We need a miniature six-axis servo robot arm for automation courses, so students can program the moves of a factory robot at their own bench. We'd build about ten a year. It has to carry 50 g at the tool and reach at least 230 mm from the shoulder joint. Every joint needs at least 140° of travel, and the base, shoulder and elbow should each make a quarter turn in 1.5 s or less. Schools already have small pens and grippers that push onto a 4.8 mm, 21-tooth micro-servo spline with an M2 screw, so leave that spline bare at the end.

It stands loose on an indoor table, with no clamp, and must not tip while it works. The stand can be up to 260 x 100 mm, not counting cables, and the whole thing under 1.2 kg so a teacher can carry a few. Students should be able to see the servos and joints working from the side. The PC sends joint angles over ordinary Ethernet (RJ45). Power is the benches' 5 V, 35 W adapter. Each bench also has a hand station with a latching stop and a start button: the stop must cut all the servos, and releasing it must not start anything.

Keep materials and bought parts under about €250 each, with no tooling bill. We have the usual model and prototype workshop: printers, a router, saws, a laser cutter, a small lathe and mill, a sheet folder and a bonding bench. Outside we can get castings, mouldings, sheet metal, machined parts, circuit boards and anything from the catalogues.

---

**What 50 g at arm's length asks**

I start with the worst pose, the arm straight out and level. An upper arm of 120 mm, a forearm of 98 mm to the wrist and 44 mm more to the spline's tip, with the forearm's axis 31 mm off the elbow, reach 120 + √(142² + 31²) = 265 mm. The payload asks 0.05 x 9.81 x 0.265 = 0.13 N m of the shoulder. I estimate 210 g of moving arm with its centre 130 mm out, which adds 0.27. The shoulder must hold 0.40 N m and the elbow about 0.12.

Industrial servos would hold this easily, but six of them cost far more than €250. Hobby servos include motor, gears, potentiometer and driver. I count on a third of stall torque for steady use. A common 0.4 N m servo then gives 0.13, enough for the base. At the elbow the ramp would use up what is left, and any tool whose centre lies past the spline's tip would overload it, so the elbow gets a servo of 0.8 N m with metal gears, 0.27 steady. The shoulder gets a digital one of the same case size, with metal gears and ball bearings: 1.4 N m at stall, 0.46 steady. Three 9 g micro servos of 0.15 N m drive the wrist. The bend axis asks 0.03 N m against 0.05, and the last servo supplies the spline that the schools want.

**Standing free without a clamp**

A heavy slab is the obvious base. In steel, 260 x 100 x 5 weighs 1.0 kg, and with the arm on it the total passes 1.2 kg. A 3 mm slab would stay under that, but either one still needs a frame on top to hold the base servo and the arm's bearings. I choose a wooden bridge instead: a plywood top 228 x 98 x 15 on two pine legs 115 high. The base servo hangs between the legs, and the controller fits on the left leg's inner face. Plain legs would hide the servo from the side, so the right one has a window beside it, 40 wide and 60 high.

With the arm and payload stretched across a bridge 88 mm wide, I estimate that the weight would lie only 5 to 8 mm inside the legs' edge, worth 0.05 to 0.08 N m. At 98 mm, which leaves the pine 2 mm to swell, it lies 10 to 13 mm inside, worth 0.10 to 0.14. That sets the speed. The arm's inertia is about 0.007 kg m². Reaching 90°/s in a quarter of a second takes 0.007 x 6.3 = 0.04 N m. At 300°/s in the same time it would take 0.15 and start to tip the bridge, so the controller holds the three big axes to 90°/s.

**Keeping the arm's weight off the base servo**

Bolting the turntable to the base servo's horn is cheapest, but the full 0.4 N m of tilt would then go into a plastic-geared output whose bearings I take to lie about 10 mm apart: some 40 N on each. A slewing bearing solves that at a price. I use an aluminium spindle, 13.9 mm in two flanged 14 mm plastic bushes, with an Oldham coupling below, so the servo gives torque only. The bushes' centres are 14 mm apart, so each takes about 29 N. With friction of 0.15 that costs 0.06 N m; with the ramp the base needs about 0.11, against 0.13 steady.

The servo sits in a 3 mm plate on four 45 mm stand-offs. A turned flange joins its horn to the coupling.

**Plates that show the works**

Folded aluminium is tougher, but it hides the servos. Printed frames are cloudy and slow to finish. Laser-cut smoked acrylic shows everything and needs no tooling. I use 5 mm sheet for most plates and 3 mm where room or load is small. Tabs locate the plates that are cemented to each other. They are annealed for two hours at 80 °C before cement touches them, and no thread is cut in acrylic.

The upper arm could be two plates with the servos between. The second would add nearly 40 g and need idler pivots. One plate, 50 mm wide, is enough because the roll axis lies exactly over its middle plane, so with the wrist straight the payload doesn't twist it. At the shoulder's horn, taken as 36 mm wide less a 7 mm hole, the full moment gives only 400 x 18 / 19,300 = 0.4 MPa, and 1.3 at stall; cast acrylic may carry 5 to 10 lastingly. Four screws at 11.5 mm radius hold it to the shoulder's horn: 1.4 / (4 x 0.0115) = 30 N each at stall.

**Passing the roll shaft over the elbow**

The elbow carries an open box: one side plate on the servo's horn, two end plates and two gussets. The roll servo sits on the rear plate, and its shaft runs forward over the upper arm's round top. That top has a radius of 25 mm; with the shaft 31 mm above the elbow, 3 mm stays clear. The end plates would meet the upper arm at about 82° from square, so the elbow stops at 78° each way.

A short shaft would put the forearm's tilt on the micro servo. This one has a flanged 6 x 13 x 5 ball bearing in the front plate and a hub on the horn 60 mm behind it. Forearm, wrist and payload, which I estimate at 111 g with their centre 77 mm in front of the bearing, tilt the shaft with 0.084 N m. That becomes 1.4 N at the servo and 2.5 N at the bearing. A shoulder and an E-clip locate the shaft.

The forearm is a fork round the bend servo, and the wrist is a wider fork round that. The wrist's near plate is screwed to the horn; its far plate turns on a brass bush. Roll, bend and tool axes meet in one point, which keeps the PC's joint calculation simple.

**Wires, supply and stop**

All six servos stalled draw 1 + 1.9 + 1.5 + 3 x 0.7 = 6.5 A, and the logic takes 0.3. Of the adapter's 7 A that leaves 0.2 for the relay's coil and the servos' spread. Each servo has a resettable fuse. A self-holding relay feeds the servo rail: the hand station's stop drops it, and only the start button pulls it in again.

Five servo leads plug into a junction on the upper arm, from which one twelve-core cable goes to the controller. The wrist's two leads arch out beside the roll joint and pass through notches in the box's end plates. The base servo has its own cable over the table. A clip below the board takes the pull of each of these two cables.

**Building it and getting back in**

The bridge comes first: base plate, bushes, stand-offs, base servo with its coupling, then the legs. The turntable with its spindle drops through the bushes into the coupling. Shoulder servo, upper arm, elbow box, forearm and wrist follow in that order.

For service, the tie round the roll servo is cut and the wrist's two leads are unplugged. The E-clip comes off, the set screw is slackened, and the roll shaft draws forward with forearm and wrist. A driver then reaches the roll horn's centre screw through the bearing. With the wrist off, the forearm's far plate unbolts to free the bend servo.

**Check against the brief**

- Payload 50 g: met by calculation for holding, 0.40 of 0.46 N m at the shoulder and 0.12 of 0.27 at the elbow. For moving it is met too, on estimated masses: the ramp brings the shoulder to 0.44. A gripper whose centre lies 40 mm past the spline's tip asks 0.42 and 0.14 of them, and 0.47 at the shoulder with the ramp, for a quarter of a second just over its steady 0.46. It also asks 0.045 of the bend axis's 0.05, so it has to be tested. The shoulder's spring must take off the excess.
- Reach 230 mm: met, 265.
- Travel 140°: met by the plates, not yet shown for the servos. The elbow has least, 156°; the wrist axes have 160°, base and shoulder 180°. That is the plates' room; servos that turn as far have to be chosen.
- Quarter turn in 1.5 s: met, 1.25 s with ramps.
- Stand 260 x 100: met, 228 x 98.
- Mass 1.2 kg: estimated at 1,070 g, which leaves 130 g for the cables, the controller's components and the spring, to be weighed with all of them in place.
- No tipping at work: missed when power is cut, and to be tested, stretched across the bridge with payload, also by cutting the power there and in raised poses, from which the arm falls further. The servos have no brakes, so the arm sags when power is cut, and a loaded arm that drops can tip the bridge. A spring at the shoulder, pulling towards upright from both sides, must carry part of the arm, so that it sinks gently. Its strength has to be worked out, as it also lifts a folded arm.
- Works in view from the side: met for the arm from both sides, and for the base servo from the right, where the leg's window shows it with its horn. From the left the controller and its leg hide it.
- Bare spline: met, 4.8 mm with 21 teeth and an M2 thread.
- Ethernet by RJ45: provided for on the controller board, to be tested.
- 5 V, 35 W: not shown yet, 6.8 A of 7 before the relay's coil, with 1.5 A for the elbow servo at stall. It may draw 1.7 A at most, less the coil's current. All six stall currents have to be added up again when the makes are chosen.
- Stop and restart: provided for, to be tested with the hand station.
- €250 and no tooling: no piece needs a mould or die, so tooling is met. The parts are not costed, and must be priced before release. Hobby servos, flat sheet, sawn wood and plain bushes serve it.

Two more weak spots remain. At shoulder and elbow the servos' own bearings carry the arm, with no idler opposite; their side load has still to be worked out. And the spindle's 0.1 mm of play can show as about 1.2 mm each way at the tool. The buyer has to say whether that will do for teaching; if not, the spindle must fit its bushes more closely.

The model that follows doesn't have the shoulder's spring yet, and release waits for it.

design.py (build123d, millimetres) builds the pieces and their assembly, and ends with product, the parts list, where each made piece names the folder of its shop programs. Its other words: bodies: what moves as one, the first standing still; joins: how the copies of a body hold; joints: a tree, each at 0 in the pose drawn; flexible: thin and springy; cables: drawn only; order: each copy with the way it comes from, and how far; show: about six seconds of the product at work; in_place: wound, tied or threaded where it sits; yearly: how many are made in a year; spec: the ratings, loads, sizes and flows of such a product; drives: what moves each axis; tools: tool points with their payload. Part 1 of 2:

FILE: design.py
"""A miniature six-axis arm of smoked acrylic plates and hobby servos, on a wooden bridge."""
import math
from types import SimpleNamespace

from build123d import *

# Along the arm, x is across, u forward (-y) and v up.

# ---------------------------------------------------------------- sheet and holes
THICK, THIN = 5, 3  # cast acrylic, which varies by a tenth: set these to the sheet as measured
PLAY = 0.2  # round a tab or spigot in its hole, filled by cement or epoxy
CORNER = 1.5  # radius of the plates' free corners
M3_CLEAR, M2_CLEAR = 3.4, 2.4
M3, M2 = 3, 2
HORN_SCREW_D, HORN_SCREW_PITCH, HORN_PILOT = 2.2, 1, 1.6
HORN_SCREW_L, HUB_SCREW_L, WRIST_SCREW_L = 8, 12, 5  # blunt: each ends 0.5 behind its horn, 2 clear of the servo's case
HORN_ACCESS = 7  # hole over a standard horn's centre screw
MICRO_ACCESS = 5  # the same over a micro horn's
WASHER_T, NUT_AF, NUT_T, LOCK_NUT_T = 0.5, 5.5, 2.4, 4  # ISO 7089 and ISO 10511, M3
SMALL_WASHER_D, SMALL_WASHER_T, SQUARE_NUT_AF, SQUARE_NUT_T = 5, 0.3, 4, 1.2  # ISO 7089 and DIN 562, M2

# ---------------------------------------------------------------- servos: z = 0 under the ears, output on the z axis, long end at -x
STANDARD = SimpleNamespace(  # standard-size hobby servo, 25-tooth spline
    length=40.4, width=20, ears=54.5, ear_t=2.5, hole_pitch=49.5, hole_rows=(-5, 5), hole=4.4, up=10, down=26.7, nose=10.1,
    boss=13, boss_h=1.6, cover=10, spline=5.9, teeth=25, spline_h=3.8, screw=M3, wire=1.3,
    hub=9, arms=4, reach=15, arm_w=6, arm_t=2.5, horn_r=11.5, spare_r=(6.5, 9), rib=1.5, boot=1.5)
MICRO = SimpleNamespace(  # 9 g micro servo, 21-tooth spline
    length=22.8, width=12.2, ears=32.3, ear_t=2.5, hole_pitch=27.8, hole_rows=(0,), hole=2.2, up=6.8, down=15.9, nose=6.1,
    boss=11.6, boss_h=4, cover=5.6, spline=4.8, teeth=21, spline_h=3, screw=M2, wire=1.1,
    hub=6.8, arms=2, reach=7.5, arm_w=4.4, arm_t=1.5, horn_r=5.5, spare_r=(), rib=0, boot=0)
WINDOW_PLAY = 0.5
RIB_SLOT_W = 2.5  # in both ends of a standard servo's window: takes the rib, so that the ear lies flat on the plate
HORN_CAP = 1.2  # a horn's wall over the spline's end
OUTPUT_SUNK = 4  # the output shaft inside the case
LEAD_UP = 4  # where the lead comes out, above the case's floor
for servo in (STANDARD, MICRO):
    servo.middle = servo.nose - servo.length / 2
    servo.tip = servo.up + servo.boss_h + servo.spline_h
    servo.face = servo.tip + HORN_CAP  # the horn's outer face
    servo.ear_holes = [(servo.middle + side * servo.hole_pitch / 2, y) for side in (-1, 1) for y in servo.hole_rows]

# ---------------------------------------------------------------- bridge
BRIDGE_L, BRIDGE_W, TOP_T = 228, 98, 15  # the legs may swell to 100 wide
LEG_T, LEG_H, LEG_EDGE = 30, 115, 2
LEG_WINDOW_W, LEG_WINDOW_H, LEG_WINDOW_Z = 40, 60, 56  # in the right leg, beside the base servo and below the leg screws
LEG_X = (BRIDGE_L - LEG_T) / 2
DECK = LEG_H + TOP_T
LEG_SCREW_Y, LEG_SCREW_L = 20, 45
LEG_SCREW_CLEAR, LEG_SCREW_SINK, LEG_PILOT, LEG_PILOT_DEPTH = 4.2, 8, 2.8, 33
LEG_SCREWS = [(x, y) for x in (-LEG_X, LEG_X) for y in (-LEG_SCREW_Y, LEG_SCREW_Y)]

# ---------------------------------------------------------------- axis 1
TABLE = 60  # base plate and turntable, square
POST_PITCH, POST_AF, POST_L, POST_THREAD_L = 44, 5.5, 45, 6  # M3 stand-offs, on which the base servo hangs
POST_PILOT, POST_PILOT_DEPTH = 4.7, 10  # for their inserts under the board
WOOD_INSERT_L, WOOD_INSERT_D, WOOD_INSERT_CORE, WOOD_INSERT_LEAD = 8, 6, 4.5, 2  # an insert's wood thread
WOOD_INSERT_FLANGE, WOOD_INSERT_RISE, WOOD_INSERT_DRIVE = 8, 1, 1.5  # its flange, and the depth of its key's socket
POST_TOP = LEG_H - WOOD_INSERT_RISE
POSTS = [(x * POST_PITCH / 2, y * POST_PITCH / 2) for x in (-1, 1) for y in (-1, 1)]
BUSH_BORE, BUSH_D, BUSH_L, BUSH_FLANGE, BUSH_FLANGE_T = 14, 16, 8, 22, 1  # the bore as it is after pressing in
BUSH_PRESS = 0.04  # both bushes reach into the board's one reamed bore; turntable and coupling shut their flanges in
SERVO_PLATE_Z = POST_TOP - POST_L - WASHER_T - THIN
BASE_SERVO_Z = SERVO_PLATE_Z - STANDARD.ear_t
SERVO_PLATE_X, SERVO_PLATE_W = (-28, 44), 56
TURNTABLE_Z = DECK + THICK + BUSH_FLANGE_T
TURNTABLE_TOP = TURNTABLE_Z + THICK
COUPLING_D, COUPLING_L, COUPLING_BORE, COUPLING_HUB = 20, 23, 8, 7  # Oldham coupling: the base servo gives torque only
COUPLING_TENON_W, COUPLING_TENON_H, COUPLING_SET_D, COUPLING_SET_L = 6, 3.5, 4, 6
COUPLING_LIFT = 1  # under the lower bush, which its upper hub meets when the robot is lifted by the arm
COUPLING_TOP = LEG_H - BUSH_FLANGE_T - COUPLING_LIFT
COUPLING_Z = COUPLING_TOP - COUPLING_L
STUB_D = COUPLING_BORE - 0.03  # the two shaft ends in the coupling
DRIVE_Z = BASE_SERVO_Z + STANDARD.face
DRIVE_D, DRIVE_T, DRIVE_NECK, DRIVE_RECESS_DEPTH = 30, 5, 12, 3  # the flange on the horn; its recess takes the centre screw
DRIVE_SHOULDER = COUPLING_Z - DRIVE_Z
DRIVE_L = DRIVE_SHOULDER + COUPLING_HUB
SPINDLE_END_GAP, SPINDLE_STEP_GAP = 1, 1.5  # over the coupling's disc and over its upper hub: thin plywood lets the spindle down
SPINDLE_Z = COUPLING_TOP - COUPLING_HUB + SPINDLE_END_GAP
SPINDLE_STUB_L = COUPLING_TOP + SPINDLE_STEP_GAP - SPINDLE_Z
SPINDLE_JOURNAL = BUSH_BORE - 0.1  # still free when the bushes swell in damp air
SPINDLE_SHOULDER = TURNTABLE_Z - SPINDLE_Z
SPINDLE_THREAD, SPINDLE_STUD_L = 6, THICK + 6.5  # M6; the stud's end above the shoulder
SPIGOT_D, SPIGOT_L = 9, THICK  # bonded in the turntable; the nut (2 N m) draws its washer down on the spigot, not on the sheet
BASE_FLAT = 3.2  # on the spigot and both stubs, from the axis
SPINDLE_RELIEF_D, SPINDLE_RELIEF_W = 4.6, 2
SPINDLE_L = SPINDLE_SHOULDER + SPINDLE_STUD_L
M6_WASHER_T, WAVE_T = 1.6, 0.5  # ISO 7089 and DIN 137
EDGE, SMALL_EDGE = 0.5, 0.3  # lead-in chamfers; the small one where an end face bears

# ---------------------------------------------------------------- axis 2
SHOULDER_U, SHOULDER_Z = 4, 174
CHEEK_X = 13  # its far face, which the servo's ears lie on
CHEEK_TOP, CHEEK_REAR, CHEEK_HEEL = 55, 48, 18  # above the turntable; behind axis 1; where the overhang starts to undercut
CHEEK_FRONT_R, CHEEK_REAR_R = 6, 18
CHEEK_TAB, CHEEK_TAB_U = 18, 12.5
SPARE_SLOT_X = -17.5  # a second pair of slots in the turntable stays empty
STAY_H, STAY_TAB = 25, 7  # the gusset behind the cheek
STAY_L = TABLE / 2 - CHEEK_X
ARM_X = CHEEK_X + STANDARD.ear_t - STANDARD.face  # the upper arm's far face
ARM_L, ARM_W, ARM_FOOT_R = 120, 50, 18
ARM_TAPER_FRONT, ARM_TAPER_REAR = 8, 28  # where its edges turn in, above the shoulder
SHOULDER_HORN_TURN = 45

# ---------------------------------------------------------------- axis 3 and the elbow box, from the elbow
BOX_X = ARM_X + STANDARD.ear_t - STANDARD.face  # the side plate's inner face
BOX_REAR, BOX_FRONT, BOX_TOP, BOX_FLOOR = -42, 41, 42, 20
ELBOW_SWING = 78  # each way from square; the end plates would meet the upper arm at 82
BOX_SKIRT, BOX_LOBE_R = -5, 16
BOX_TAB = 10
REAR_PLATE_W, FRONT_PLATE_W = 34, 26
GUSSET_L, GUSSET_TAB, GUSSET_TIP, GUSSET_R = 30, 12, 3, 40
LEAD_NOTCH_W, LEAD_NOTCH_H = 3, 4  # in both end plates: holds the wrist's two leads against the side plate, away from the upper arm

# ---------------------------------------------------------------- axis 4
ROLL_X, ROLL_V = ARM_X - THICK / 2, 31  # over the middle of the upper arm
ROLL_SERVO_U = BOX_REAR - MICRO.ear_t
HUB_U = ROLL_SERVO_U + MICRO.face
HUB_D, HUB_L, HUB_SET_AT = 15, 10, 6.5
SHAFT_U = HUB_U + 3  # clear of the horn's centre screw
SHAFT_D, SHAFT_SEAT, SHAFT_FLAT = 8, 6, 2.3
SHAFT_JOURNAL, SHAFT_SLIP = SHAFT_SEAT - 0.01, SHAFT_SEAT - 0.04  # in the bearing, and behind it: the shaft draws out forward
BEARING_D, BEARING_W, BEARING_RING, BEARING_FLANGE, BEARING_FLANGE_T = 13, 5, 8.2, 15, 1  # flanged ball bearing F686ZZ
BEARING_SHIELD, BEARING_SHIELD_SUNK = 11.4, 0.3
BEARING_U = BOX_FRONT - THICK - BEARING_FLANGE_T  # its flange stops on the front plate's inner face
BEARING_SEAT = BEARING_D + 0.03  # reamed, and the bearing bonded in before the shaft comes: a press fit would craze the sheet
E_CLIP_GROOVE, E_CLIP_D, E_CLIP_T, E_CLIP_MOUTH = 5, 11, 0.7, 4.1  # DIN 6799, behind the bearing
GROOVE_W, GROOVE_U = E_CLIP_T + 0.05, BEARING_U - E_CLIP_T - 0.15
FORK_U = 60  # the forearm's back face
COLLAR_D, COLLAR_U, COLLAR_L, SHAFT_FLANGE_T = 12, BOX_FRONT + 1, 3, 2  # the bright hub before the box, and the flange behind the forearm
SHAFT_L = FORK_U + THICK - SHAFT_U  # bonded in the forearm; the screw (0.5 N m) draws its washer down on the shaft, not on the sheet
SHAFT_FLAT_L, ROLL_FLAT_TURN = 6, -90  # flats and set screw face the open side of the box
SHAFT_TAP_DEPTH, SHAFT_HOLE_DEPTH = 9, 11
END_WASHER_T = 0.8

# ---------------------------------------------------------------- axes 5 and 6, from the wrist centre
FOREARM_L = 98  # elbow to wrist centre
FORK_H, FORK_TAB = 24, 8
FORK_FAR_H, FORK_TONGUE, FORK_TONGUE_L = 18, 10, THICK + 2  # the idler's plate is narrower, and its tongue lies between two ears of the back plate
FORK_BACK = FORK_U + THICK - FOREARM_L  # the back plate's inner face
BEND_SERVO_X = -1.2
FORK_NEAR_X = BEND_SERVO_X - MICRO.ear_t  # inner faces of the forearm's side plates
FORK_FAR_X = BEND_SERVO_X + MICRO.down + 0.5
FORK_SLOT_W, FORK_SLOT_L, FORK_NUT_AT = 3.6, 9, 3.5  # cross-shaped slot for that plate's screw and lock nut
FORK_RELIEF_W, FORK_RELIEF_L = 6, 1.5  # notch in the near plate for the shaft's end washer
WRIST_GAP = 0.6  # on each side of the wrist's far plate, which only the horn locates
WRIST_NEAR_X = BEND_SERVO_X - MICRO.face  # inner faces of the wrist's side plates
WRIST_FAR_X = FORK_FAR_X + THIN + WRIST_GAP
WRIST_L, WRIST_TAB = 30, 12
LEAD_PASS_W, LEAD_PASS_L = 4, 1.3  # the tool servo goes in floor first, and its lead passes this notch
NUT_POCKET = SMALL_WASHER_D + 0.6  # in the wrist's far plate, for the tool servo's nut
IDLER_HOLE, IDLER_FLANGE, IDLER_FLANGE_T = 6, 8, 0.8
IDLER_BORE = 3.6  # wide on its screw, so that the bush is set in line with the servo
IDLER_D, IDLER_L = IDLER_HOLE - 0.08, THIN + 2 * WRIST_GAP
IDLER_NUT_D, IDLER_NUT_SEAT = 6, 6.2  # bonded into the forearm's far plate with epoxy

# ---------------------------------------------------------------- harness and controller
TRUNK_D, GREY_D, CORE_D = 4.5, 4.2, 1
TIE_V, LOOP_REAR, LOOP_FRONT = 57, -17.5, 6.5  # the orange cable's loop turns from the tie down, clear of the shoulder servo's rear bolts
ROLL_TIE_U, ROLL_TIE_NEAR, ROLL_TIE_LOW = -50, -13, -10  # round the roll servo and the three micro servos' leads
PLUG_W, PLUG_T, PLUG_L, PLUG_IN = 7.8, 2.5, 14, 6  # servo plug, three pins at 2.54
PLUG_GRIP = 0.01  # a socket is this much tight on each side
JUNCTION_W, JUNCTION_T, JUNCTION_L, JUNCTION_V, JUNCTION_PITCH = 10, 16, 14, 86, 2.9
JUNCTION_WAYS = [JUNCTION_T / 2 + (k - 2) * JUNCTION_PITCH for k in range(5)]
SOCKET_W, SOCKET_T, SOCKET_L = 10, 4, 20
SOCKET_AT, SOCKET_TURN = (64.5, -46), 15  # on the floor
BOARD_W, BOARD_H, BOARD_T, BOARD_R = 72, 86, 1.6, 2
BOARD_Y, BOARD_Z, BOARD_STAND_OFF = 4, 68, 4  # on the left leg's inner face
BOARD_HOLE, BOARD_PILOT, BOARD_PILOT_DEPTH = 3.2, 2, 14
BOARD_HOLES = [(x * (BOARD_W / 2 - 6), y * (BOARD_H / 2 - 4.5)) for x in (-1, 1) for y in (-1, 1)]
ARM_HEADER, ARM_POLES, BASE_HEADER, BASE_POLES = (-16, -22), 12, (6.5, -22), 3  # middles of their pin rows on the board
XH_PITCH, XH_END, XH_Y, XH_H, XH_WALL, XH_FLOOR, XH_MATED = 2.5, 2.45, (-3.4, 2.35), 7, 0.8, 2.3, 9.8  # JST XH, upright
XH_KEY_W, XH_KEY_H = 1, 0.6
CLIP_D, CLIP_W, CLIP_T, CLIP_HOLE, CLIP_SCREW_AT, CLIP_END = 4, 10, 1.2, 4.4, 10, 15  # a P-clip under each header takes its cable's pull
CLIP_Y = -BOARD_H / 2 - 1 - CLIP_W / 2
CLIP_HOLES = [(x + CLIP_SCREW_AT, CLIP_Y) for x, y in (ARM_HEADER, BASE_HEADER)]
JACK_AT, JACK_PEG, JACK_PEGS = (19, 1), 3.25, ((6.36, -1.27), (6.36, 10.15))  # the RJ45 socket's pin 1, and its pegs from there

# ---------------------------------------------------------------- pose and speed
LEAN, WRIST_UP = 3, 19
ARM_SPEED = 90

ON_BASE = (Align.CENTER, Align.CENTER, Align.MIN)
HANGING = (Align.CENTER, Align.CENTER, Align.MAX)


# ================================================================ sketch helpers
def patch(x0, x1, y0, y1, mode=Mode.ADD):
    """A rectangle between its edges."""
    with Locations(((x0 + x1) / 2, (y0 + y1) / 2)):
        Rectangle(abs(x1 - x0), abs(y1 - y0), mode=mode)


def holes(places, d):
    with Locations(*places):
        Circle(d / 2, mode=Mode.SUBTRACT)


def round_off(sketch, corners, radius=CORNER):
    fillet([sketch.vertices().sort_by_distance((x, y, 0))[0] for x, y in corners], radius)


def tangent(point, radius, side):
    """Where a line from point touches a circle about the origin."""
    angle = math.atan2(point[1], point[0]) + side * math.acos(radius / math.hypot(*point))
    return radius * math.cos(angle), radius * math.sin(angle)


def servo_seat(servo, at, turn, hole):
    """The window and the ear holes for a servo whose output lies at `at`."""
    with Locations(Location((*at, 0), turn)):
        with Locations((servo.middle, 0)):
            Rectangle(servo.length + WINDOW_PLAY, servo.width + WINDOW_PLAY, mode=Mode.SUBTRACT)
            if servo.rib:
                SlotOverall(servo.ears + servo.rib, RIB_SLOT_W, mode=Mode.SUBTRACT)
        holes(servo.ear_holes, hole)


def horn_holes(servo, turn=0):
    angles = [math.radians(turn + 360 * k / servo.arms) for k in range(servo.arms)]
    return [(servo.horn_r * math.cos(a), servo.horn_r * math.sin(a)) for a in angles]


def flatted_hole(d, flat, turn=0):
    """A hole for a shaft with one flat, which faces +y before the turn."""
    with BuildSketch(mode=Mode.PRIVATE) as hole:
        Circle((d + PLAY) / 2)
        patch(-d, d, flat + PLAY / 2, d, Mode.SUBTRACT)
    add(hole.sketch, rotation=turn, mode=Mode.SUBTRACT)


def spline(servo, more=0.0):
    radii = (servo.spline / 2 + more, servo.spline / 2 - 0.25 + more)
    step = math.pi / servo.teeth
    Polygon(*[(radii[k % 2] * math.cos(k * step), radii[k % 2] * math.sin(k * step)) for k in range(2 * servo.teeth)], align=None)


def turned(profile):
    """The half section of a round piece, from its (radius, z) corners."""
    with BuildSketch(Plane.XZ) as section:
        Polygon(*profile, align=None)
    return section.sketch


def cut_flat(flat, start, length, d):
    """A flat toward +y on a shaft along z."""
    with Locations((0, flat + d / 2, start)):
        Box(d, d, length, align=ON_BASE, mode=Mode.SUBTRACT)


# ================================================================ bridge
def make_top_board():
    with BuildPart() as board:
        Box(BRIDGE_L, BRIDGE_W, TOP_T, align=ON_BASE)
        with Locations((0, 0, TOP_T)):
            Hole(BUSH_D / 2)
            with Locations(*LEG_SCREWS):
                CounterSinkHole(LEG_SCREW_CLEAR / 2, LEG_SCREW_SINK / 2, counter_sink_angle=90)
        with Locations(*POSTS):
            Cylinder(POST_PILOT / 2, POST_PILOT_DEPTH, align=ON_BASE, mode=Mode.SUBTRACT)
    return board.part


def leg_blank():
    with BuildPart() as leg:
        with BuildSketch():
            RectangleRounded(LEG_T, BRIDGE_W, LEG_EDGE)
        extrude(amount=LEG_H)
        with Locations((0, -LEG_SCREW_Y, LEG_H), (0, LEG_SCREW_Y, LEG_H)):
            Hole(LEG_PILOT / 2, LEG_PILOT_DEPTH)
    return leg.part


def make_right_leg():
    """Its window shows the base servo from the side."""
    with BuildPart() as leg:
        add(leg_blank())
        with BuildSketch(Plane.YZ):
            with Locations((0, LEG_WINDOW_Z)):
                SlotOverall(LEG_WINDOW_H, LEG_WINDOW_W, rotation=90)
        extrude(amount=LEG_T, both=True, mode=Mode.SUBTRACT)
    return leg.part


def make_left_leg():
    with BuildPart() as leg:
        add(leg_blank())
        with Locations(Plane.YZ.offset(LEG_T / 2)):
            with Locations(*[(BOARD_Y + x, BOARD_Z + y) for x, y in BOARD_HOLES + CLIP_HOLES]):
                Hole(BOARD_PILOT / 2, BOARD_PILOT_DEPTH)  # for the controller and the cable clips
    return leg.part


# ================================================================ axis 1
def make_base_plate():
    with BuildPart() as plate:
        with BuildSketch():
            RectangleRounded(TABLE, TABLE, CORNER)
            holes([(0, 0)], BUSH_D)
        extrude(amount=THICK)
    return plate.part


def make_servo_plate():
    with BuildPart() as plate:
        with BuildSketch() as outline:
            patch(*SERVO_PLATE_X, -SERVO_PLATE_W / 2, SERVO_PLATE_W / 2)
            fillet(outline.vertices(), CORNER)
            servo_seat(STANDARD, (0, 0), 180, M3_CLEAR)
            holes(POSTS, M3_CLEAR)
        extrude(amount=THIN)
    return plate.part


def make_drive_flange():
    """Screwed to the base servo's horn; the coupling stops on its shoulder."""
    flange, neck, stub = DRIVE_D / 2, DRIVE_NECK / 2, STUB_D / 2
    with BuildPart() as drive:
        revolve(turned([
            (0, 0), (flange, 0), (flange, DRIVE_T), (neck, DRIVE_T), (neck, DRIVE_SHOULDER), (stub, DRIVE_SHOULDER),
            (stub, DRIVE_L - EDGE), (stub - EDGE, DRIVE_L), (0, DRIVE_L)]), Axis.Z)
        Cylinder(HORN_ACCESS / 2, DRIVE_RECESS_DEPTH, align=ON_BASE, mode=Mode.SUBTRACT)
        cut_flat(BASE_FLAT, DRIVE_SHOULDER, COUPLING_HUB, STUB_D)
        with Locations(*horn_holes(STANDARD)):
            Hole(M2_CLEAR / 2)
    return drive.part


def make_spindle():
    """Fast in the turntable; it drops through the bushes into the coupling."""
    stub, journal, spigot, stud = STUB_D / 2, SPINDLE_JOURNAL / 2, SPIGOT_D / 2, SPINDLE_THREAD / 2
    relief, spigot_top = SPINDLE_RELIEF_D / 2, SPINDLE_SHOULDER + SPIGOT_L
    relief_top = spigot_top + SPINDLE_RELIEF_W
    with BuildPart() as spindle:
        revolve(turned([
            (0, 0), (stub - EDGE, 0), (stub, EDGE), (stub, SPINDLE_STUB_L), (journal - EDGE, SPINDLE_STUB_L), (journal, SPINDLE_STUB_L + EDGE),
            (journal, SPINDLE_SHOULDER - SMALL_EDGE), (journal - SMALL_EDGE, SPINDLE_SHOULDER), (spigot, SPINDLE_SHOULDER),
            (spigot, spigot_top - SMALL_EDGE), (spigot - SMALL_EDGE, spigot_top), (relief, spigot_top), (relief, relief_top),
            (stud, relief_top), (stud, SPINDLE_L - EDGE), (stud - EDGE, SPINDLE_L), (0, SPINDLE_L)]), Axis.Z)
        cut_flat(BASE_FLAT, 0, COUPLING_HUB, STUB_D)
        cut_flat(BASE_FLAT, SPINDLE_SHOULDER, SPIGOT_L, SPIGOT_D)
    return spindle.part


def make_turntable():
    half, stay = TABLE / 2, CHEEK_X + STAY_L / 2
    with BuildPart() as plate:
        with BuildSketch():
            RectangleRounded(TABLE, TABLE, CORNER)
            flatted_hole(SPIGOT_D, BASE_FLAT)
            with Locations(*[(x, y) for x in (CHEEK_X - THICK / 2, SPARE_SLOT_X) for y in (-CHEEK_TAB_U, CHEEK_TAB_U)]):
                Rectangle(THICK + PLAY, CHEEK_TAB + PLAY, mode=Mode.SUBTRACT)
            patch(stay - (STAY_TAB + PLAY) / 2, stay + (STAY_TAB + PLAY) / 2, -half, THICK - half, Mode.SUBTRACT)
        extrude(amount=THICK)
    return plate.part


# ================================================================ axis 2
def make_cheek():
    """Stands on the turntable, with the shoulder servo in its window."""
    half = TABLE / 2
    with BuildPart() as plate:
        with BuildSketch() as outline:
            Polygon((-half, 0), (half, 0), (half, CHEEK_TOP), (-CHEEK_REAR, CHEEK_TOP), (-CHEEK_REAR, CHEEK_HEEL), align=None)
            round_off(outline, [(half, CHEEK_TOP)], CHEEK_FRONT_R)
            round_off(outline, [(-CHEEK_REAR, CHEEK_TOP), (-CHEEK_REAR, CHEEK_HEEL)], CHEEK_REAR_R)
            with Locations((-CHEEK_TAB_U, -THICK / 2), (CHEEK_TAB_U, -THICK / 2)):
                Rectangle(CHEEK_TAB, THICK)
            servo_seat(STANDARD, (SHOULDER_U, SHOULDER_Z - TURNTABLE_TOP), 0, M3_CLEAR)
        extrude(amount=THICK)
    return plate.part


def make_cheek_stay():
    with BuildPart() as plate:
        with BuildSketch() as outline:
            patch(0, STAY_L, 0, STAY_H)
            round_off(outline, [(STAY_L, STAY_H)])
            patch((STAY_L - STAY_TAB) / 2, (STAY_L + STAY_TAB) / 2, -THICK, 0)
        extrude(amount=THICK)
    return plate.part


def make_upper_arm():
    """One plate: on the shoulder's horn below, with the elbow servo in its window above."""
    half = ARM_W / 2
    front, rear = (half, ARM_TAPER_FRONT), (-half, ARM_TAPER_REAR)
    with BuildPart() as plate:
        with BuildSketch() as outline:
            with BuildLine():
                Polyline(tangent(front, ARM_FOOT_R, -1), front, (half, ARM_L))
                ThreePointArc((half, ARM_L), (0, ARM_L + half), (-half, ARM_L))
                Polyline((-half, ARM_L), rear, tangent(rear, ARM_FOOT_R, 1))
                ThreePointArc(tangent(rear, ARM_FOOT_R, 1), (0, -ARM_FOOT_R), tangent(front, ARM_FOOT_R, -1))
            make_face()
            round_off(outline, [front, rear], ARM_FOOT_R)
            holes([(0, 0)], HORN_ACCESS)
            holes(horn_holes(STANDARD, SHOULDER_HORN_TURN), M2_CLEAR)
            servo_seat(STANDARD, (0, ARM_L), 90, M3_CLEAR)
        extrude(amount=THICK)
    return plate.part


# ================================================================ elbow box
def make_box_side():
    chin, notch = (BOX_FRONT, BOX_FLOOR), (BOX_TAB + PLAY) / 2
    with BuildPart() as plate:
        with BuildSketch() as outline:
            Polygon((BOX_REAR, BOX_SKIRT), (0, BOX_SKIRT), tangent(chin, BOX_LOBE_R, -1), chin, (BOX_FRONT, BOX_TOP), (BOX_REAR, BOX_TOP), align=None)
            Circle(BOX_LOBE_R)
            round_off(outline, [(BOX_REAR, BOX_SKIRT), (-BOX_LOBE_R, BOX_SKIRT)], THIN)
            for end, way in ((BOX_REAR, 1), (BOX_FRONT, -1)):
                patch(end, end + way * THICK, ROLL_V - notch, ROLL_V + notch, Mode.SUBTRACT)
                with Locations((end + way * (THICK + GUSSET_L / 2), BOX_TOP - THIN / 2)):
                    Rectangle(GUSSET_TAB + PLAY, THIN, mode=Mode.SUBTRACT)
            holes([(0, 0)], HORN_ACCESS)
            holes(horn_holes(STANDARD), M2_CLEAR)
        extrude(amount=THICK)
    return plate.part


def box_end(sketch, width):
    """An end plate of the box about the roll axis, with its tab for the side plate and the notch for the leads."""
    near, low, high = BOX_X - ROLL_X, BOX_FLOOR - ROLL_V, BOX_TOP - ROLL_V
    patch(near, near + width, low, high)
    round_off(sketch, [(near + width, low), (near + width, high)])
    patch(near - THICK, near, -BOX_TAB / 2, BOX_TAB / 2)
    patch(near, near + LEAD_NOTCH_W, low, low + LEAD_NOTCH_H, Mode.SUBTRACT)


def make_box_rear():
    with BuildPart() as plate:
        with BuildSketch() as outline:
            box_end(outline, REAR_PLATE_W)
            servo_seat(MICRO, (0, 0), 180, MICRO.hole)
        extrude(amount=THICK)
    return plate.part


def make_box_front():
    with BuildPart() as plate:
        with BuildSketch() as outline:
            box_end(outline, FRONT_PLATE_W)
            holes([(0, 0)], BEARING_SEAT)  # seat of bearing F686
        extrude(amount=THICK)
        chamfer(plate.faces().sort_by(Axis.Z)[0].inner_wires()[0].edges(), SMALL_EDGE)
    return plate.part


def make_box_gusset():
    width = FRONT_PLATE_W - CORNER
    with BuildPart() as plate:
        with BuildSketch():
            with BuildLine():
                Polyline((GUSSET_TIP, GUSSET_L), (0, GUSSET_L), (0, 0), (width, 0), (width, GUSSET_TIP))
                RadiusArc((width, GUSSET_TIP), (GUSSET_TIP, GUSSET_L), GUSSET_R)
            make_face()
            patch(-THICK, 0, (GUSSET_L - GUSSET_TAB) / 2, (GUSSET_L + GUSSET_TAB) / 2)
        extrude(amount=THIN)
    return plate.part


# ================================================================ axis 4
def make_roll_hub():
    """Screwed to the roll servo's horn; a set screw holds the shaft by its flat."""
    bore, rim = SHAFT_SEAT / 2, HUB_D / 2
    with BuildPart() as hub:
        revolve(turned([(bore, 0), (rim, 0), (rim, HUB_L - EDGE / 2), (rim - EDGE / 2, HUB_L), (bore + SMALL_EDGE, HUB_L), (bore, HUB_L - SMALL_EDGE)]), Axis.Z)
        with Locations(*horn_holes(MICRO)):
            Hole(M2_CLEAR / 2)
        with BuildSketch(Plane.XZ):
            with Locations((0, HUB_SET_AT)):
                Circle(M3 / 2)
        extrude(amount=-rim, mode=Mode.SUBTRACT)  # tapped M3
    return hub.part


def make_roll_shaft():
    """Fast in the forearm; it slides through the bearing up to its shoulder, over the upper arm and into the hub."""
    slip, groove, journal, neck, collar, spigot = (d / 2 for d in (SHAFT_SLIP, E_CLIP_GROOVE, SHAFT_JOURNAL, SHAFT_D, COLLAR_D, SHAFT_SEAT))
    clip, shoulder, hub, fork = (u - SHAFT_U for u in (GROOVE_U, BEARING_U + BEARING_W, COLLAR_U, FORK_U))
    with BuildPart() as shaft:
        revolve(turned([
            (0, 0), (slip - EDGE, 0), (slip, EDGE), (slip, clip), (groove, clip), (groove, clip + GROOVE_W), (journal, clip + GROOVE_W), (journal, shoulder),
            (neck, shoulder), (neck, hub), (collar, hub), (collar, hub + COLLAR_L), (neck, hub + COLLAR_L), (neck, fork - SHAFT_FLANGE_T),
            (collar, fork - SHAFT_FLANGE_T), (collar, fork), (spigot, fork), (spigot, SHAFT_L - SMALL_EDGE), (spigot - SMALL_EDGE, SHAFT_L), (0, SHAFT_L)]), Axis.Z)
        cut_flat(SHAFT_FLAT, 0, SHAFT_FLAT_L, SHAFT_SEAT)
        cut_flat(SHAFT_FLAT, fork, THICK, SHAFT_SEAT)
        with Locations((0, 0, SHAFT_L)):
            Hole(M3 / 2, SHAFT_HOLE_DEPTH)  # tapped M3
    return shaft.part


# ================================================================ forearm and wrist
def round_ended(end, height=FORK_H):
    """A side plate from its round end about the wrist centre to a square end."""
    Circle(height / 2)
    patch(0, end, -height / 2, height / 2)


def make_forearm_back():
    ear, nut = (FORK_TONGUE + PLAY) / 2, FORK_FAR_X - FORK_NUT_AT
    with BuildPart() as plate:
        with BuildSketch():
            Polygon((FORK_NEAR_X, -FORK_H / 2), (FORK_FAR_X, -FORK_FAR_H / 2), (FORK_FAR_X, FORK_FAR_H / 2), (FORK_NEAR_X, FORK_H / 2), align=None)
            patch(FORK_NEAR_X - THICK, FORK_NEAR_X, -FORK_TAB / 2, FORK_TAB / 2)
            for up in (-1, 1):
                patch(FORK_FAR_X, FORK_FAR_X + THIN, up * ear, up * FORK_FAR_H / 2)
            flatted_hole(SHAFT_SEAT, SHAFT_FLAT, ROLL_FLAT_TURN)
            patch(FORK_FAR_X - FORK_SLOT_L, FORK_FAR_X, -FORK_SLOT_W / 2, FORK_SLOT_W / 2, Mode.SUBTRACT)
            patch(nut - LOCK_NUT_T - PLAY, nut, -(NUT_AF + PLAY) / 2, (NUT_AF + PLAY) / 2, Mode.SUBTRACT)
        extrude(amount=THICK)
    return plate.part


def make_forearm_near():
    notch = (FORK_TAB + PLAY) / 2
    with BuildPart() as plate:
        with BuildSketch():
            round_ended(FORK_BACK - THICK)
            patch(FORK_BACK - THICK, FORK_BACK, -notch, notch, Mode.SUBTRACT)
            patch(FORK_BACK, FORK_BACK + FORK_RELIEF_L, -FORK_RELIEF_W / 2, FORK_RELIEF_W / 2, Mode.SUBTRACT)
            servo_seat(MICRO, (0, 0), 0, MICRO.hole)
        extrude(amount=THICK)
    return plate.part


def make_forearm_far():
    """Comes off for the bend servo, and carries the wrist's idler."""
    with BuildPart() as plate:
        with BuildSketch() as outline:
            round_ended(FORK_BACK, FORK_FAR_H)
            patch(FORK_BACK - FORK_TONGUE_L, FORK_BACK, -FORK_TONGUE / 2, FORK_TONGUE / 2)
            fillet(outline.vertices().group_by(Axis.X)[0], CORNER)
            holes([(FORK_BACK - THICK / 2, 0)], M3_CLEAR)
            holes([(0, 0)], IDLER_NUT_SEAT)
        extrude(amount=THIN)
    return plate.part


def wrist_side():
    round_ended(WRIST_L)
    patch(WRIST_L - THICK, WRIST_L, -(WRIST_TAB + PLAY) / 2, (WRIST_TAB + PLAY) / 2, Mode.SUBTRACT)


def make_wrist_near():
    with BuildPart() as plate:
        with BuildSketch():
            wrist_side()
            holes([(0, 0)], MICRO_ACCESS)
            holes(horn_holes(MICRO), M2_CLEAR)
        extrude(amount=THIN)
    return plate.part


def make_wrist_far():
    with BuildPart() as plate:
        with BuildSketch():
            wrist_side()
            holes([(0, 0)], IDLER_HOLE)
            patch(WRIST_L - THICK - NUT_POCKET, WRIST_L - THICK, -NUT_POCKET / 2, NUT_POCKET / 2, Mode.SUBTRACT)
        extrude(amount=THIN)
    return plate.part


def make_wrist_end():
    window, screw = -MICRO.nose - WINDOW_PLAY / 2, -MICRO.ear_holes[-1][0]
    with BuildPart() as plate:
        with BuildSketch():
            patch(WRIST_NEAR_X, WRIST_FAR_X, -FORK_H / 2, FORK_H / 2)
            patch(WRIST_NEAR_X - THIN, WRIST_FAR_X + THIN, -WRIST_TAB / 2, WRIST_TAB / 2)
            servo_seat(MICRO, (0, 0), 180, MICRO.hole)
            patch(window - LEAD_PASS_L, window, -LEAD_PASS_W / 2, LEAD_PASS_W / 2, Mode.SUBTRACT)
            patch(screw, window, -MICRO.hole / 2, MICRO.hole / 2, Mode.SUBTRACT)  # the bolt's hole opens into the notch
        extrude(amount=THICK)
    return plate.part


def make_idler_bush():
    bore, journal, flange, top = IDLER_BORE / 2, IDLER_D / 2, IDLER_FLANGE / 2, IDLER_FLANGE_T + IDLER_L
    with BuildPart() as bush:
        revolve(turned([(bore, 0), (flange, 0), (flange, IDLER_FLANGE_T), (journal, IDLER_FLANGE_T), (journal, top - SMALL_EDGE), (journal - SMALL_EDGE, top), (bore, top)]), Axis.Z)
    return bush.part


def make_idler_nut():
    """The idler bush is screwed down on this, so that the sheet carries no preload."""
    with BuildPart() as nut:
        Cylinder(IDLER_NUT_D / 2, THIN, align=ON_BASE)
        Hole(M3 / 2)  # tapped M3
    return nut.part


def make_controller():
    with BuildPart() as board:
        with BuildSketch():
            RectangleRounded(BOARD_W, BOARD_H, BOARD_R)
            holes(BOARD_HOLES, BOARD_HOLE)
            with Locations(JACK_AT):
                holes(JACK_PEGS, JACK_PEG)
        extrude(amount=BOARD_T)
    return board.part


# ================================================================ bought: servos
def servo_case(s):
    """Motor, gears, potentiometer and driver are inside."""
    # Gear cap, middle body and floor as one solid
    with BuildPart() as case:
        with BuildSketch(Plane.XY.offset(-s.down)):
            with Locations((s.middle, 0)):
                RectangleRounded(s.length, s.width, s.width / 12)
        extrude(amount=s.down + s.up)
        for end in (0, -1):
            fillet(case.edges().group_by(Axis.Z)[end], s.width / 25)
        for z in (-s.ear_t, LEAD_UP + 1.5 - s.down):  # seams
            with BuildSketch(Plane.XY.offset(z)):
                with Locations((s.middle, 0)):
                    Rectangle(s.length + 1, s.width + 1)
                    RectangleRounded(s.length - 0.5, s.width - 0.5, s.width / 12, mode=Mode.SUBTRACT)
            extrude(amount=0.25, mode=Mode.SUBTRACT)
        with BuildSketch():
            with Locations((s.middle, 0)):
                RectangleRounded(s.ears, s.width, s.width / 12)
            holes(s.ear_holes, s.hole)
            for x, y in s.ear_holes:  # each hole is open to the ear's end
                patch(x, x + math.copysign(s.hole, x), y - s.hole / 4, y + s.hole / 4, Mode.SUBTRACT)
        extrude(amount=s.ear_t)
        if s.rib:  # on both ears, on the output's side
            with BuildSketch(Plane.XZ):
                with Locations((s.middle, s.ear_t)):
                    Polygon((-s.ears / 2, 0), (s.ears / 2, 0), (s.length / 2, s.rib), (-s.length / 2, s.rib), align=None)
            extrude(amount=s.rib / 2, both=True)
        with BuildSketch(Plane.XY.offset(s.up)):  # covers of the output gear and its neighbour
            Circle(s.boss / 2)
            with Locations((-s.boss / 2 - s.cover / 8, 0)):
                Circle(s.cover / 2)
        extrude(amount=s.boss_h)
        with Locations((0, 0, s.up + s.boss_h)):
            Cylinder(s.spline / 2 + 0.05, OUTPUT_SUNK, align=HANGING, mode=Mode.SUBTRACT)
        with Locations((s.middle, 0, -s.down)):  # the four case screws, sunk in the floor
            with GridLocations(s.length - s.width / 3, s.width * 2 / 3, 2, 2):
                Cylinder(s.width / 11, 0.6, align=ON_BASE, mode=Mode.SUBTRACT)
                Box(s.width / 8, 0.4, 1.2, align=ON_BASE, mode=Mode.SUBTRACT)
        with Locations((s.nose, 0, LEAD_UP - s.down)):  # where the lead comes out
            if s.boot:
                Box(2 * s.boot, 3 * s.wire + 2.6, s.wire + 2.6)
            Box(2 + 2 * s.boot, 3 * s.wire + 0.6, s.wire + 0.6, mode=Mode.SUBTRACT)
    return case.part


def servo_output(s):
    with BuildPart() as output:
        with Locations((0, 0, s.up + s.boss_h)):
            Cylinder(s.spline / 2, OUTPUT_SUNK, align=HANGING)
        with BuildSketch(Plane.XY.offset(s.up + s.boss_h)):
            spline(s, -0.01)
        extrude(amount=s.spline_h)
        with Locations((0, 0, s.tip)):
            Hole(s.screw / 2, s.screw + 3)
    return output.part


def servo_horn(s):
    low = s.up + s.boss_h + 0.5
    with BuildPart() as horn:
        with Locations((0, 0, low)):
            Cylinder(s.hub / 2, s.face - low, align=ON_BASE)
        with BuildSketch(Plane.XY.offset(s.face - s.arm_t)):
            for k in range(s.arms // 2):
                SlotOverall(2 * s.reach, s.arm_w, rotation=90 * k)
            holes(horn_holes(s), HORN_PILOT)
            for r in s.spare_r:
                with PolarLocations(r, s.arms):
                    Circle(HORN_PILOT / 3, mode=Mode.SUBTRACT)
        extrude(amount=s.arm_t)
        with BuildSketch(Plane.XY.offset(low)):
            spline(s)
        extrude(amount=s.tip - low, mode=Mode.SUBTRACT)
        Hole(s.screw / 2 + 0.1)
    return horn.part


def make_standard_servo_case():
    return servo_case(STANDARD)


def make_standard_servo_output():
    return servo_output(STANDARD)


def make_cross_horn():
    return servo_horn(STANDARD)


def make_micro_servo_case():
    return servo_case(MICRO)


def make_micro_servo_output():
    return servo_output(MICRO)


def make_micro_horn():
    return servo_horn(MICRO)


# ================================================================ bought: harness
def plug_section(more=0.0):
    """Two chamfered corners key the plug."""
    w, t, key = PLUG_W / 2 + more, PLUG_T / 2 + more, 0.7
    Polygon((-w, -t), (w, -t), (w, t - key), (w - key, t), (key - w, t), (-w, t - key), align=None)


def make_servo_plug():
    with BuildPart() as plug:
        with BuildSketch():
            plug_section()
        extrude(amount=PLUG_L)
    return plug.part


def make_junction():
    """The orange cable's end: five servo sockets, each with its own plus and pulse core. It is changed with the cable."""
    with BuildPart() as block:
        with Locations((0, JUNCTION_T / 2)):
            Box(JUNCTION_W, JUNCTION_T, JUNCTION_L, align=ON_BASE)
        with BuildSketch(Plane.XY.offset(JUNCTION_L)):
            with Locations(*[(0, y) for y in JUNCTION_WAYS]):
                plug_section(-PLUG_GRIP)
        extrude(amount=-PLUG_IN, mode=Mode.SUBTRACT)
    return block.part


def make_lead_socket():
    with BuildPart() as socket:
        Box(SOCKET_W, SOCKET_T, SOCKET_L, align=ON_BASE)
        chamfer(socket.edges().filter_by(Axis.Z), 0.5)
        with BuildSketch(Plane.XY.offset(SOCKET_L)):
            plug_section(-PLUG_GRIP)
        extrude(amount=-PLUG_IN, mode=Mode.SUBTRACT)
    return socket.part


def xh_outline(poles, inset):
    half = (poles - 1) * XH_PITCH / 2 + XH_END - inset
    patch(-half, half, XH_Y[0] + inset, XH_Y[1] - inset)


def xh_keys(poles, more=0.0):
    """Two ribs on one side key the plug."""
    for end in (-1, 1):
        x = end * (poles - 1) * XH_PITCH / 2
        patch(x - XH_KEY_W / 2 - more, x + XH_KEY_W / 2 + more, 0, XH_Y[1] - XH_WALL + XH_KEY_H + 2 * more)


def xh_header(poles):
    with BuildPart() as header:
        with BuildSketch():
            xh_outline(poles, 0)
        extrude(amount=XH_H)
        with BuildSketch(Plane.XY.offset(XH_FLOOR)):
            xh_outline(poles, XH_WALL + PLUG_GRIP)
            xh_keys(poles, PLAY)
        extrude(amount=XH_H, mode=Mode.SUBTRACT)
    return header.part


def xh_plug(poles):
    with BuildPart() as plug:
        with BuildSketch(Plane.XY.offset(XH_FLOOR)):
            xh_outline(poles, XH_WALL)
            xh_keys(poles)
        extrude(amount=XH_MATED - XH_FLOOR)
        with BuildSketch(Plane.XY.offset(XH_MATED)):  # the rim that fingers pull by
            xh_outline(poles, 0)
        extrude(amount=-XH_WALL)
    return plug.part


def make_arm_header():
    return xh_header(ARM_POLES)


def make_arm_plug():
    return xh_plug(ARM_POLES)


def make_base_header():
    return xh_header(BASE_POLES)


def make_base_plug():
    return xh_plug(BASE_POLES)


def make_cable_clip():
    """Closed round its cable, which runs along y."""
    with BuildPart() as clip:
        with BuildSketch(Plane.XZ):
            patch(0, CLIP_END, 0, 2 * CLIP_T)
            with Locations((0, CLIP_T + CLIP_D / 2)):
                Circle(CLIP_D / 2 + CLIP_T)
                Circle(CLIP_D / 2, mode=Mode.SUBTRACT)
        extrude(amount=CLIP_W / 2, both=True)
        fillet(clip.edges().filter_by(Axis.Z).group_by(Axis.X)[-1], 0.4 * CLIP_W)
        with Locations((CLIP_SCREW_AT, 0)):
            Hole(CLIP_HOLE / 2)
    return clip.part


def cable_tie(bundle, width, thick, head_at, head):
    """A strap drawn round the outline of its bundle, with the ratchet head on one side."""
    with BuildPart() as tie:
        with BuildSketch():
            inside = Polygon(*bundle, align=None)
            offset(amount=thick)
            add(inside, mode=Mode.SUBTRACT)
        extrude(amount=width / 2, both=True)
        with Locations(head_at):
            Box(*head)
            Box(head[0] / 2.5, head[1] / 2.5, head[2], mode=Mode.SUBTRACT)
    return tie.part


def make_arm_tie():
    half, top, r = ARM_W / 2, TRUNK_D + 0.4, TRUNK_D / 2
    bundle = [(-half, -THICK), (half, -THICK), (half, 0), (LOOP_FRONT + r, top), (LOOP_REAR - r, top), (-half, 0)]
    return cable_tie(bundle, 3.6, 1.2, (0, top + 2.3), (6.4, 4.6, 6.2))


def make_servo_tie():
    far, half = MICRO.length - MICRO.nose, MICRO.width / 2
    bundle = [(ROLL_TIE_NEAR, ROLL_TIE_LOW), (far, ROLL_TIE_LOW), (far, half), (ROLL_TIE_NEAR, half)]
    return cable_tie(bundle, 3.6, 1.2, (ROLL_TIE_NEAR - 3, half - 2), (4.6, 6.4, 6.2))


# ================================================================ bought: standard parts
def ring(bore, d, height):
    with BuildPart() as part:
        Cylinder(d / 2, height, align=ON_BASE)
        Hole(bore / 2)
    return part.part


def make_spindle_bush():
    bore, body, flange, end = BUSH_BORE / 2, (BUSH_D + BUSH_PRESS) / 2, BUSH_FLANGE / 2, BUSH_FLANGE_T - BUSH_L
    with BuildPart() as bush:
        revolve(turned([(bore, end), (body - 0.4, end), (body, end + 0.8), (body, 0), (flange, 0), (flange, BUSH_FLANGE_T), (bore, BUSH_FLANGE_T)]), Axis.Z)
    return bush.part


def make_coupling_hub():
    with BuildPart() as hub:
        Cylinder(COUPLING_D / 2, COUPLING_HUB + COUPLING_TENON_H, align=ON_BASE)
        with Locations(*[(x * (COUPLING_D + COUPLING_TENON_W) / 2, 0, COUPLING_HUB) for x in (-1, 1)]):
            Box(COUPLING_D, COUPLING_D, COUPLING_TENON_H, align=ON_BASE, mode=Mode.SUBTRACT)
        Hole(COUPLING_BORE / 2)
        with BuildSketch(Plane.XZ):
            with Locations((0, COUPLING_HUB / 2)):
                Circle(COUPLING_SET_D / 2)
        extrude(amount=-COUPLING_D, mode=Mode.SUBTRACT)
    return hub.part


def make_coupling_disc():
    """Slides on the two hubs' tenons, which lie crosswise."""
    height = COUPLING_L - 2 * COUPLING_HUB
    with BuildPart() as disc:
        Cylinder(COUPLING_D / 2, height, align=ON_BASE)
        Box(COUPLING_D, COUPLING_TENON_W, COUPLING_TENON_H, align=ON_BASE, mode=Mode.SUBTRACT)
        with Locations((0, 0, height)):
            Box(COUPLING_TENON_W, COUPLING_D, COUPLING_TENON_H, align=HANGING, mode=Mode.SUBTRACT)
    return disc.part


def make_bearing_outer_ring():
    """With its shields, which lie below the faces."""
    bore, shield, rim, flange, sunk = BEARING_RING / 2, BEARING_SHIELD / 2, BEARING_D / 2, BEARING_FLANGE / 2, BEARING_SHIELD_SUNK
    with BuildPart() as outer:
        revolve(turned([
            (bore, sunk), (shield, sunk), (shield, 0), (flange, 0), (flange, BEARING_FLANGE_T), (rim, BEARING_FLANGE_T), (rim, BEARING_W - sunk),
            (rim - sunk, BEARING_W), (shield, BEARING_W), (shield, BEARING_W - sunk), (bore, BEARING_W - sunk)]), Axis.Z)
    return outer.part


def make_shaft_clip():
    with BuildPart() as clip:
        with BuildSketch():
            Circle(E_CLIP_D / 2)
            holes([(0, 0)], E_CLIP_GROOVE)
            patch(-E_CLIP_D, 0, -E_CLIP_MOUTH / 2, E_CLIP_MOUTH / 2, Mode.SUBTRACT)
            with PolarLocations(E_CLIP_GROOVE / 2, 2, 65, 460):  # reliefs between its three lugs
                Circle(E_CLIP_GROOVE / 4, mode=Mode.SUBTRACT)
        extrude(amount=E_CLIP_T)
    return clip.part


def hex_nut(d, flats, height):
    r, corner = flats / 2, flats / math.sqrt(3) + 0.1
    rise = (corner - r) * math.tan(math.radians(30))
    with BuildPart() as nut:
        with BuildSketch():
            RegularPolygon(r, 6, major_radius=False)
        extrude(amount=height)
        revolve(turned([(d / 2, 0), (r - 0.05, 0), (corner, rise), (corner, height - rise), (r - 0.05, height), (d / 2, height)]), Axis.Z, mode=Mode.INTERSECT)
    return nut.part


def make_lock_nut():
    """Its nylon ring locks it: acrylic bears too little preload to do so."""
    bore, collar = M3 / 2, 0.95 * NUT_AF / 2
    with BuildPart() as nut:
        add(hex_nut(M3, NUT_AF, NUT_T))
        revolve(turned([(bore, NUT_T), (collar, NUT_T), (collar, 0.9 * LOCK_NUT_T), (0.85 * collar, LOCK_NUT_T), (bore, LOCK_NUT_T)]), Axis.Z)
    return nut.part


def make_small_nut():
    """The micro servo's case beside it keeps it from turning."""
    with BuildPart() as nut:
        Box(SQUARE_NUT_AF, SQUARE_NUT_AF, SQUARE_NUT_T, align=ON_BASE)
        Hole(M2 / 2)
    return nut.part


def shank(d, length, pointed):
    tip, taper = (0.1 * d, pointed * d) if pointed else (0.38 * d, 0.12 * d)
    return [(0, -length), (tip, -length), (d / 2, taper - length)]


def cross_recess(top, size):
    with Locations((0, 0, top)):
        for turn in (0, 90):
            Box(size, size / 4, size / 2.5, rotation=(0, 0, turn), align=HANGING, mode=Mode.SUBTRACT)


def hex_socket(top, flats, depth):
    with BuildSketch(Plane.XY.offset(top)) as socket:
        RegularPolygon(flats / 2, 6, major_radius=False)
    extrude(socket.sketch, amount=-depth, mode=Mode.SUBTRACT)


def pan_screw(d, length, head, height, pointed=0.0):
    with BuildPart() as screw:
        revolve(turned([*shank(d, length, pointed), (d / 2, 0), (head / 2, 0), (head / 2, height), (0, height)]), Axis.Z)
        fillet(screw.edges().group_by(Axis.Z)[-1], height / 2)
        cross_recess(height, d)
    return screw.part


def make_leg_screw():
    with BuildPart() as screw:
        revolve(turned([*shank(4, LEG_SCREW_L, 1.2), (2, -2), (LEG_SCREW_SINK / 2, 0), (0, 0)]), Axis.Z)
        cross_recess(0, 4)
    return screw.part


def make_post():
    with BuildPart() as post:
        with BuildSketch():
            RegularPolygon(POST_AF / 2, 6, major_radius=False)
        extrude(amount=POST_L)
        revolve(turned([*shank(M3, POST_THREAD_L, 0), (M3 / 2, 0), (0, 0)]), Axis.Z)
        with Locations((0, 0, POST_L)):
            Hole(M3 / 2, POST_THREAD_L)
    return post.part

def make_post_insert():
    """Cuts its own coarse thread in the board; a hexagon key drives it."""
    body, flange, bore, end = WOOD_INSERT_D / 2, WOOD_INSERT_FLANGE / 2, M3 / 2, WOOD_INSERT_RISE - WOOD_INSERT_L
    with BuildPart() as insert:
        revolve(turned([(bore, end), (WOOD_INSERT_CORE / 2, end), (body, end + 1), (body, 0), (flange, 0), (flange, WOOD_INSERT_RISE), (bore, WOOD_INSERT_RISE)]), Axis.Z)
        hex_socket(WOOD_INSERT_RISE, M3 + 0.2, WOOD_INSERT_DRIVE)
    return insert.part


def cap_screw(d, length, head, key):
    with BuildPart() as screw:
        revolve(turned([*shank(d, length, 0), (d / 2, 0), (head / 2, 0), (head / 2, 0.9 * d), (head / 2 - 0.1 * d, d), (0, d)]), Axis.Z)
        hex_socket(d, key, d / 2)
    return screw.part


def set_screw(d, length):
    with BuildPart() as screw:
        revolve(turned([*shank(d, length, 0), (d / 2, 0), (0, 0)]), Axis.Z)
        hex_socket(0, d / 2, 2)
    return screw.part


# ================================================================ frames
def side(x):
    """For a plate along the arm: its x forward, its y up, its thickness toward -x."""
    return Location(Plane(origin=(x, 0, 0), x_dir=(0, -1, 0), z_dir=(-1, 0, 0)))


def across(x, u, v):
    """For a piece square to the arm: its y up, its z forward."""
    return Location(Plane(origin=(x, -u, v), x_dir=(1, 0, 0), z_dir=(0, -1, 0)))


FLIP = Rot(180, 0, 0)
FLAT_OUT = Rot(0, 0, ROLL_FLAT_TURN)
WORLD = Location()
SHOULDER = Pos(0, -SHOULDER_U, SHOULDER_Z)
ARM = SHOULDER * Rot(LEAN, 0, 0)
ELBOW = ARM * Pos(0, 0, ARM_L)
BOX = ELBOW * Rot(-LEAN, 0, 0)
FORE = BOX * Pos(ROLL_X, -FOREARM_L, ROLL_V)
WRIST = FORE * Rot(-WRIST_UP, 0, 0)
BOARD = Location(Plane(origin=(LEG_T / 2 - LEG_X + BOARD_STAND_OFF, BOARD_Y, BOARD_Z), x_dir=(0, 1, 0), z_dir=(1, 0, 0)))
SOCKET = Pos(*SOCKET_AT, SOCKET_T / 2) * Rot(0, 0, SOCKET_TURN) * Rot(90, 0, 0)
JUNCTION = ARM * Location(Plane(origin=(ARM_X, -LOOP_REAR, JUNCTION_V), x_dir=(0, -1, 0), z_dir=(0, 0, 1)))


def on_roll_axis(u):
    return BOX * across(ROLL_X, u, ROLL_V)


# each servo's case, and its output with the horn
BASE_CASE = Pos(0, 0, BASE_SERVO_Z) * Rot(0, 0, 180)
BASE_OUT = BASE_CASE
SHOULDER_CASE = SHOULDER * side(CHEEK_X + STANDARD.ear_t)
SHOULDER_OUT = ARM * side(CHEEK_X + STANDARD.ear_t) * Rot(0, 0, SHOULDER_HORN_TURN)
ELBOW_CASE = ELBOW * side(ARM_X + STANDARD.ear_t) * Rot(0, 0, 90)
ELBOW_OUT = BOX * side(ARM_X + STANDARD.ear_t)
ROLL_CASE = on_roll_axis(ROLL_SERVO_U) * Rot(0, 0, 180)
ROLL_OUT = on_roll_axis(ROLL_SERVO_U) * FLAT_OUT
BEND_CASE = FORE * side(BEND_SERVO_X)
BEND_OUT = WRIST * side(BEND_SERVO_X)
TOOL_CASE = WRIST * across(0, WRIST_L, 0) * Rot(0, 0, 180)
TOOL_OUT = TOOL_CASE

STANDARD_SEATS = [(BASE_CASE, THIN), (SHOULDER_CASE, THICK), (ELBOW_CASE, THICK)]  # with the plate's thickness
STANDARD_HORNS = [BASE_OUT, SHOULDER_OUT, ELBOW_OUT]
EAR_BOLTS = [(case * Pos(x, y), plate) for case, plate in STANDARD_SEATS for x, y in STANDARD.ear_holes]
MICRO_EARS = [case * Pos(x, y) for case in (ROLL_CASE, BEND_CASE, TOOL_CASE) for x, y in MICRO.ear_holes]
ON_EARS = [*[ear * FLIP for ear in MICRO_EARS[:4]], *[ear * Pos(0, 0, MICRO.ear_t) for ear in MICRO_EARS[4:]]]  # the two ends of each bolt
ON_PLATES = [end * Pos(0, 0, -MICRO.ear_t - THICK) * FLIP for end in ON_EARS]
ON_WASHERS = [end * Pos(0, 0, SMALL_WASHER_T) for end in ON_PLATES]
DRIVE = Pos(0, 0, DRIVE_Z) * Rot(0, 0, 90)
COUPLING_HUBS = [DRIVE * Pos(0, 0, DRIVE_SHOULDER), Pos(0, 0, COUPLING_TOP) * Rot(0, 180, 0)]
FORK_BOLT = FORE * side(FORK_FAR_X + THIN) * Pos(FORK_BACK - THICK / 2, 0)
IDLER = FORE * side(FORK_FAR_X + THIN + IDLER_L + IDLER_FLANGE_T)

if __name__ == "__main__":
    standard_case, standard_output = make_standard_servo_case(), make_standard_servo_output()
    micro_case, micro_output = make_micro_servo_case(), make_micro_servo_output()
    cross_horn, micro_horn, plug, gusset = make_cross_horn(), make_micro_horn(), make_servo_plug(), make_box_gusset()
    leg_screw, post, wood_insert, spacer = make_leg_screw(), make_post(), make_post_insert(), ring(3.2, 6, BOARD_STAND_OFF)
    washer, nut = ring(3.2, 7, WASHER_T), make_lock_nut()
    small_washer, small_nut = ring(2.2, SMALL_WASHER_D, SMALL_WASHER_T), make_small_nut()
    screw_14, screw_12, screw_8, screw_6 = (pan_screw(M3, length, 5.6, 2.4) for length in (14, 12, 8, 6))
    bush, clip, coupling_hub, coupling_screw = make_spindle_bush(), make_cable_clip(), make_coupling_hub(), set_screw(COUPLING_SET_D, COUPLING_SET_L)
    small_screw, small_centre_screw = cap_screw(M2, 10, 3.8, 1.5), pan_screw(M2, 5, 4, 1.6)
    horn_screw, hub_screw, wrist_screw = (pan_screw(HORN_SCREW_D, length, 4.2, 1.8) for length in (HORN_SCREW_L, HUB_SCREW_L, WRIST_SCREW_L))
    board_screw = pan_screw(2.9, 16, 5.5, 2.4, 0.8)
    assembly = Compound(children=[
        Pos(0, 0, LEG_H) * make_top_board(),  # Top board-1
        Pos(-LEG_X, 0, 0) * make_left_leg(),  # Left leg-1
        Pos(LEG_X, 0, 0) * make_right_leg(),  # Right leg-1
        *[Pos(x, y, DECK) * leg_screw for x, y in LEG_SCREWS],  # Leg screw
        BOARD * make_controller(),  # Controller-1
        *[BOARD * Pos(x, y, -BOARD_STAND_OFF) * spacer for x, y in BOARD_HOLES + CLIP_HOLES],  # Board spacer
        *[BOARD * Pos(x, y, BOARD_T) * board_screw for x, y in BOARD_HOLES],  # Board screw
        BOARD * Pos(*ARM_HEADER, BOARD_T) * make_arm_header(),  # Arm header-1
        BOARD * Pos(*ARM_HEADER, BOARD_T) * make_arm_plug(),  # Arm plug-1
        BOARD * Pos(*BASE_HEADER, BOARD_T) * make_base_header(),  # Base header-1
        BOARD * Pos(*BASE_HEADER, BOARD_T) * make_base_plug(),  # Base plug-1
        *[BOARD * Pos(x - CLIP_SCREW_AT, y) * clip for x, y in CLIP_HOLES],  # Cable clip
        *[BOARD * Pos(x, y, 2 * CLIP_T) * washer for x, y in CLIP_HOLES],  # Clip washer
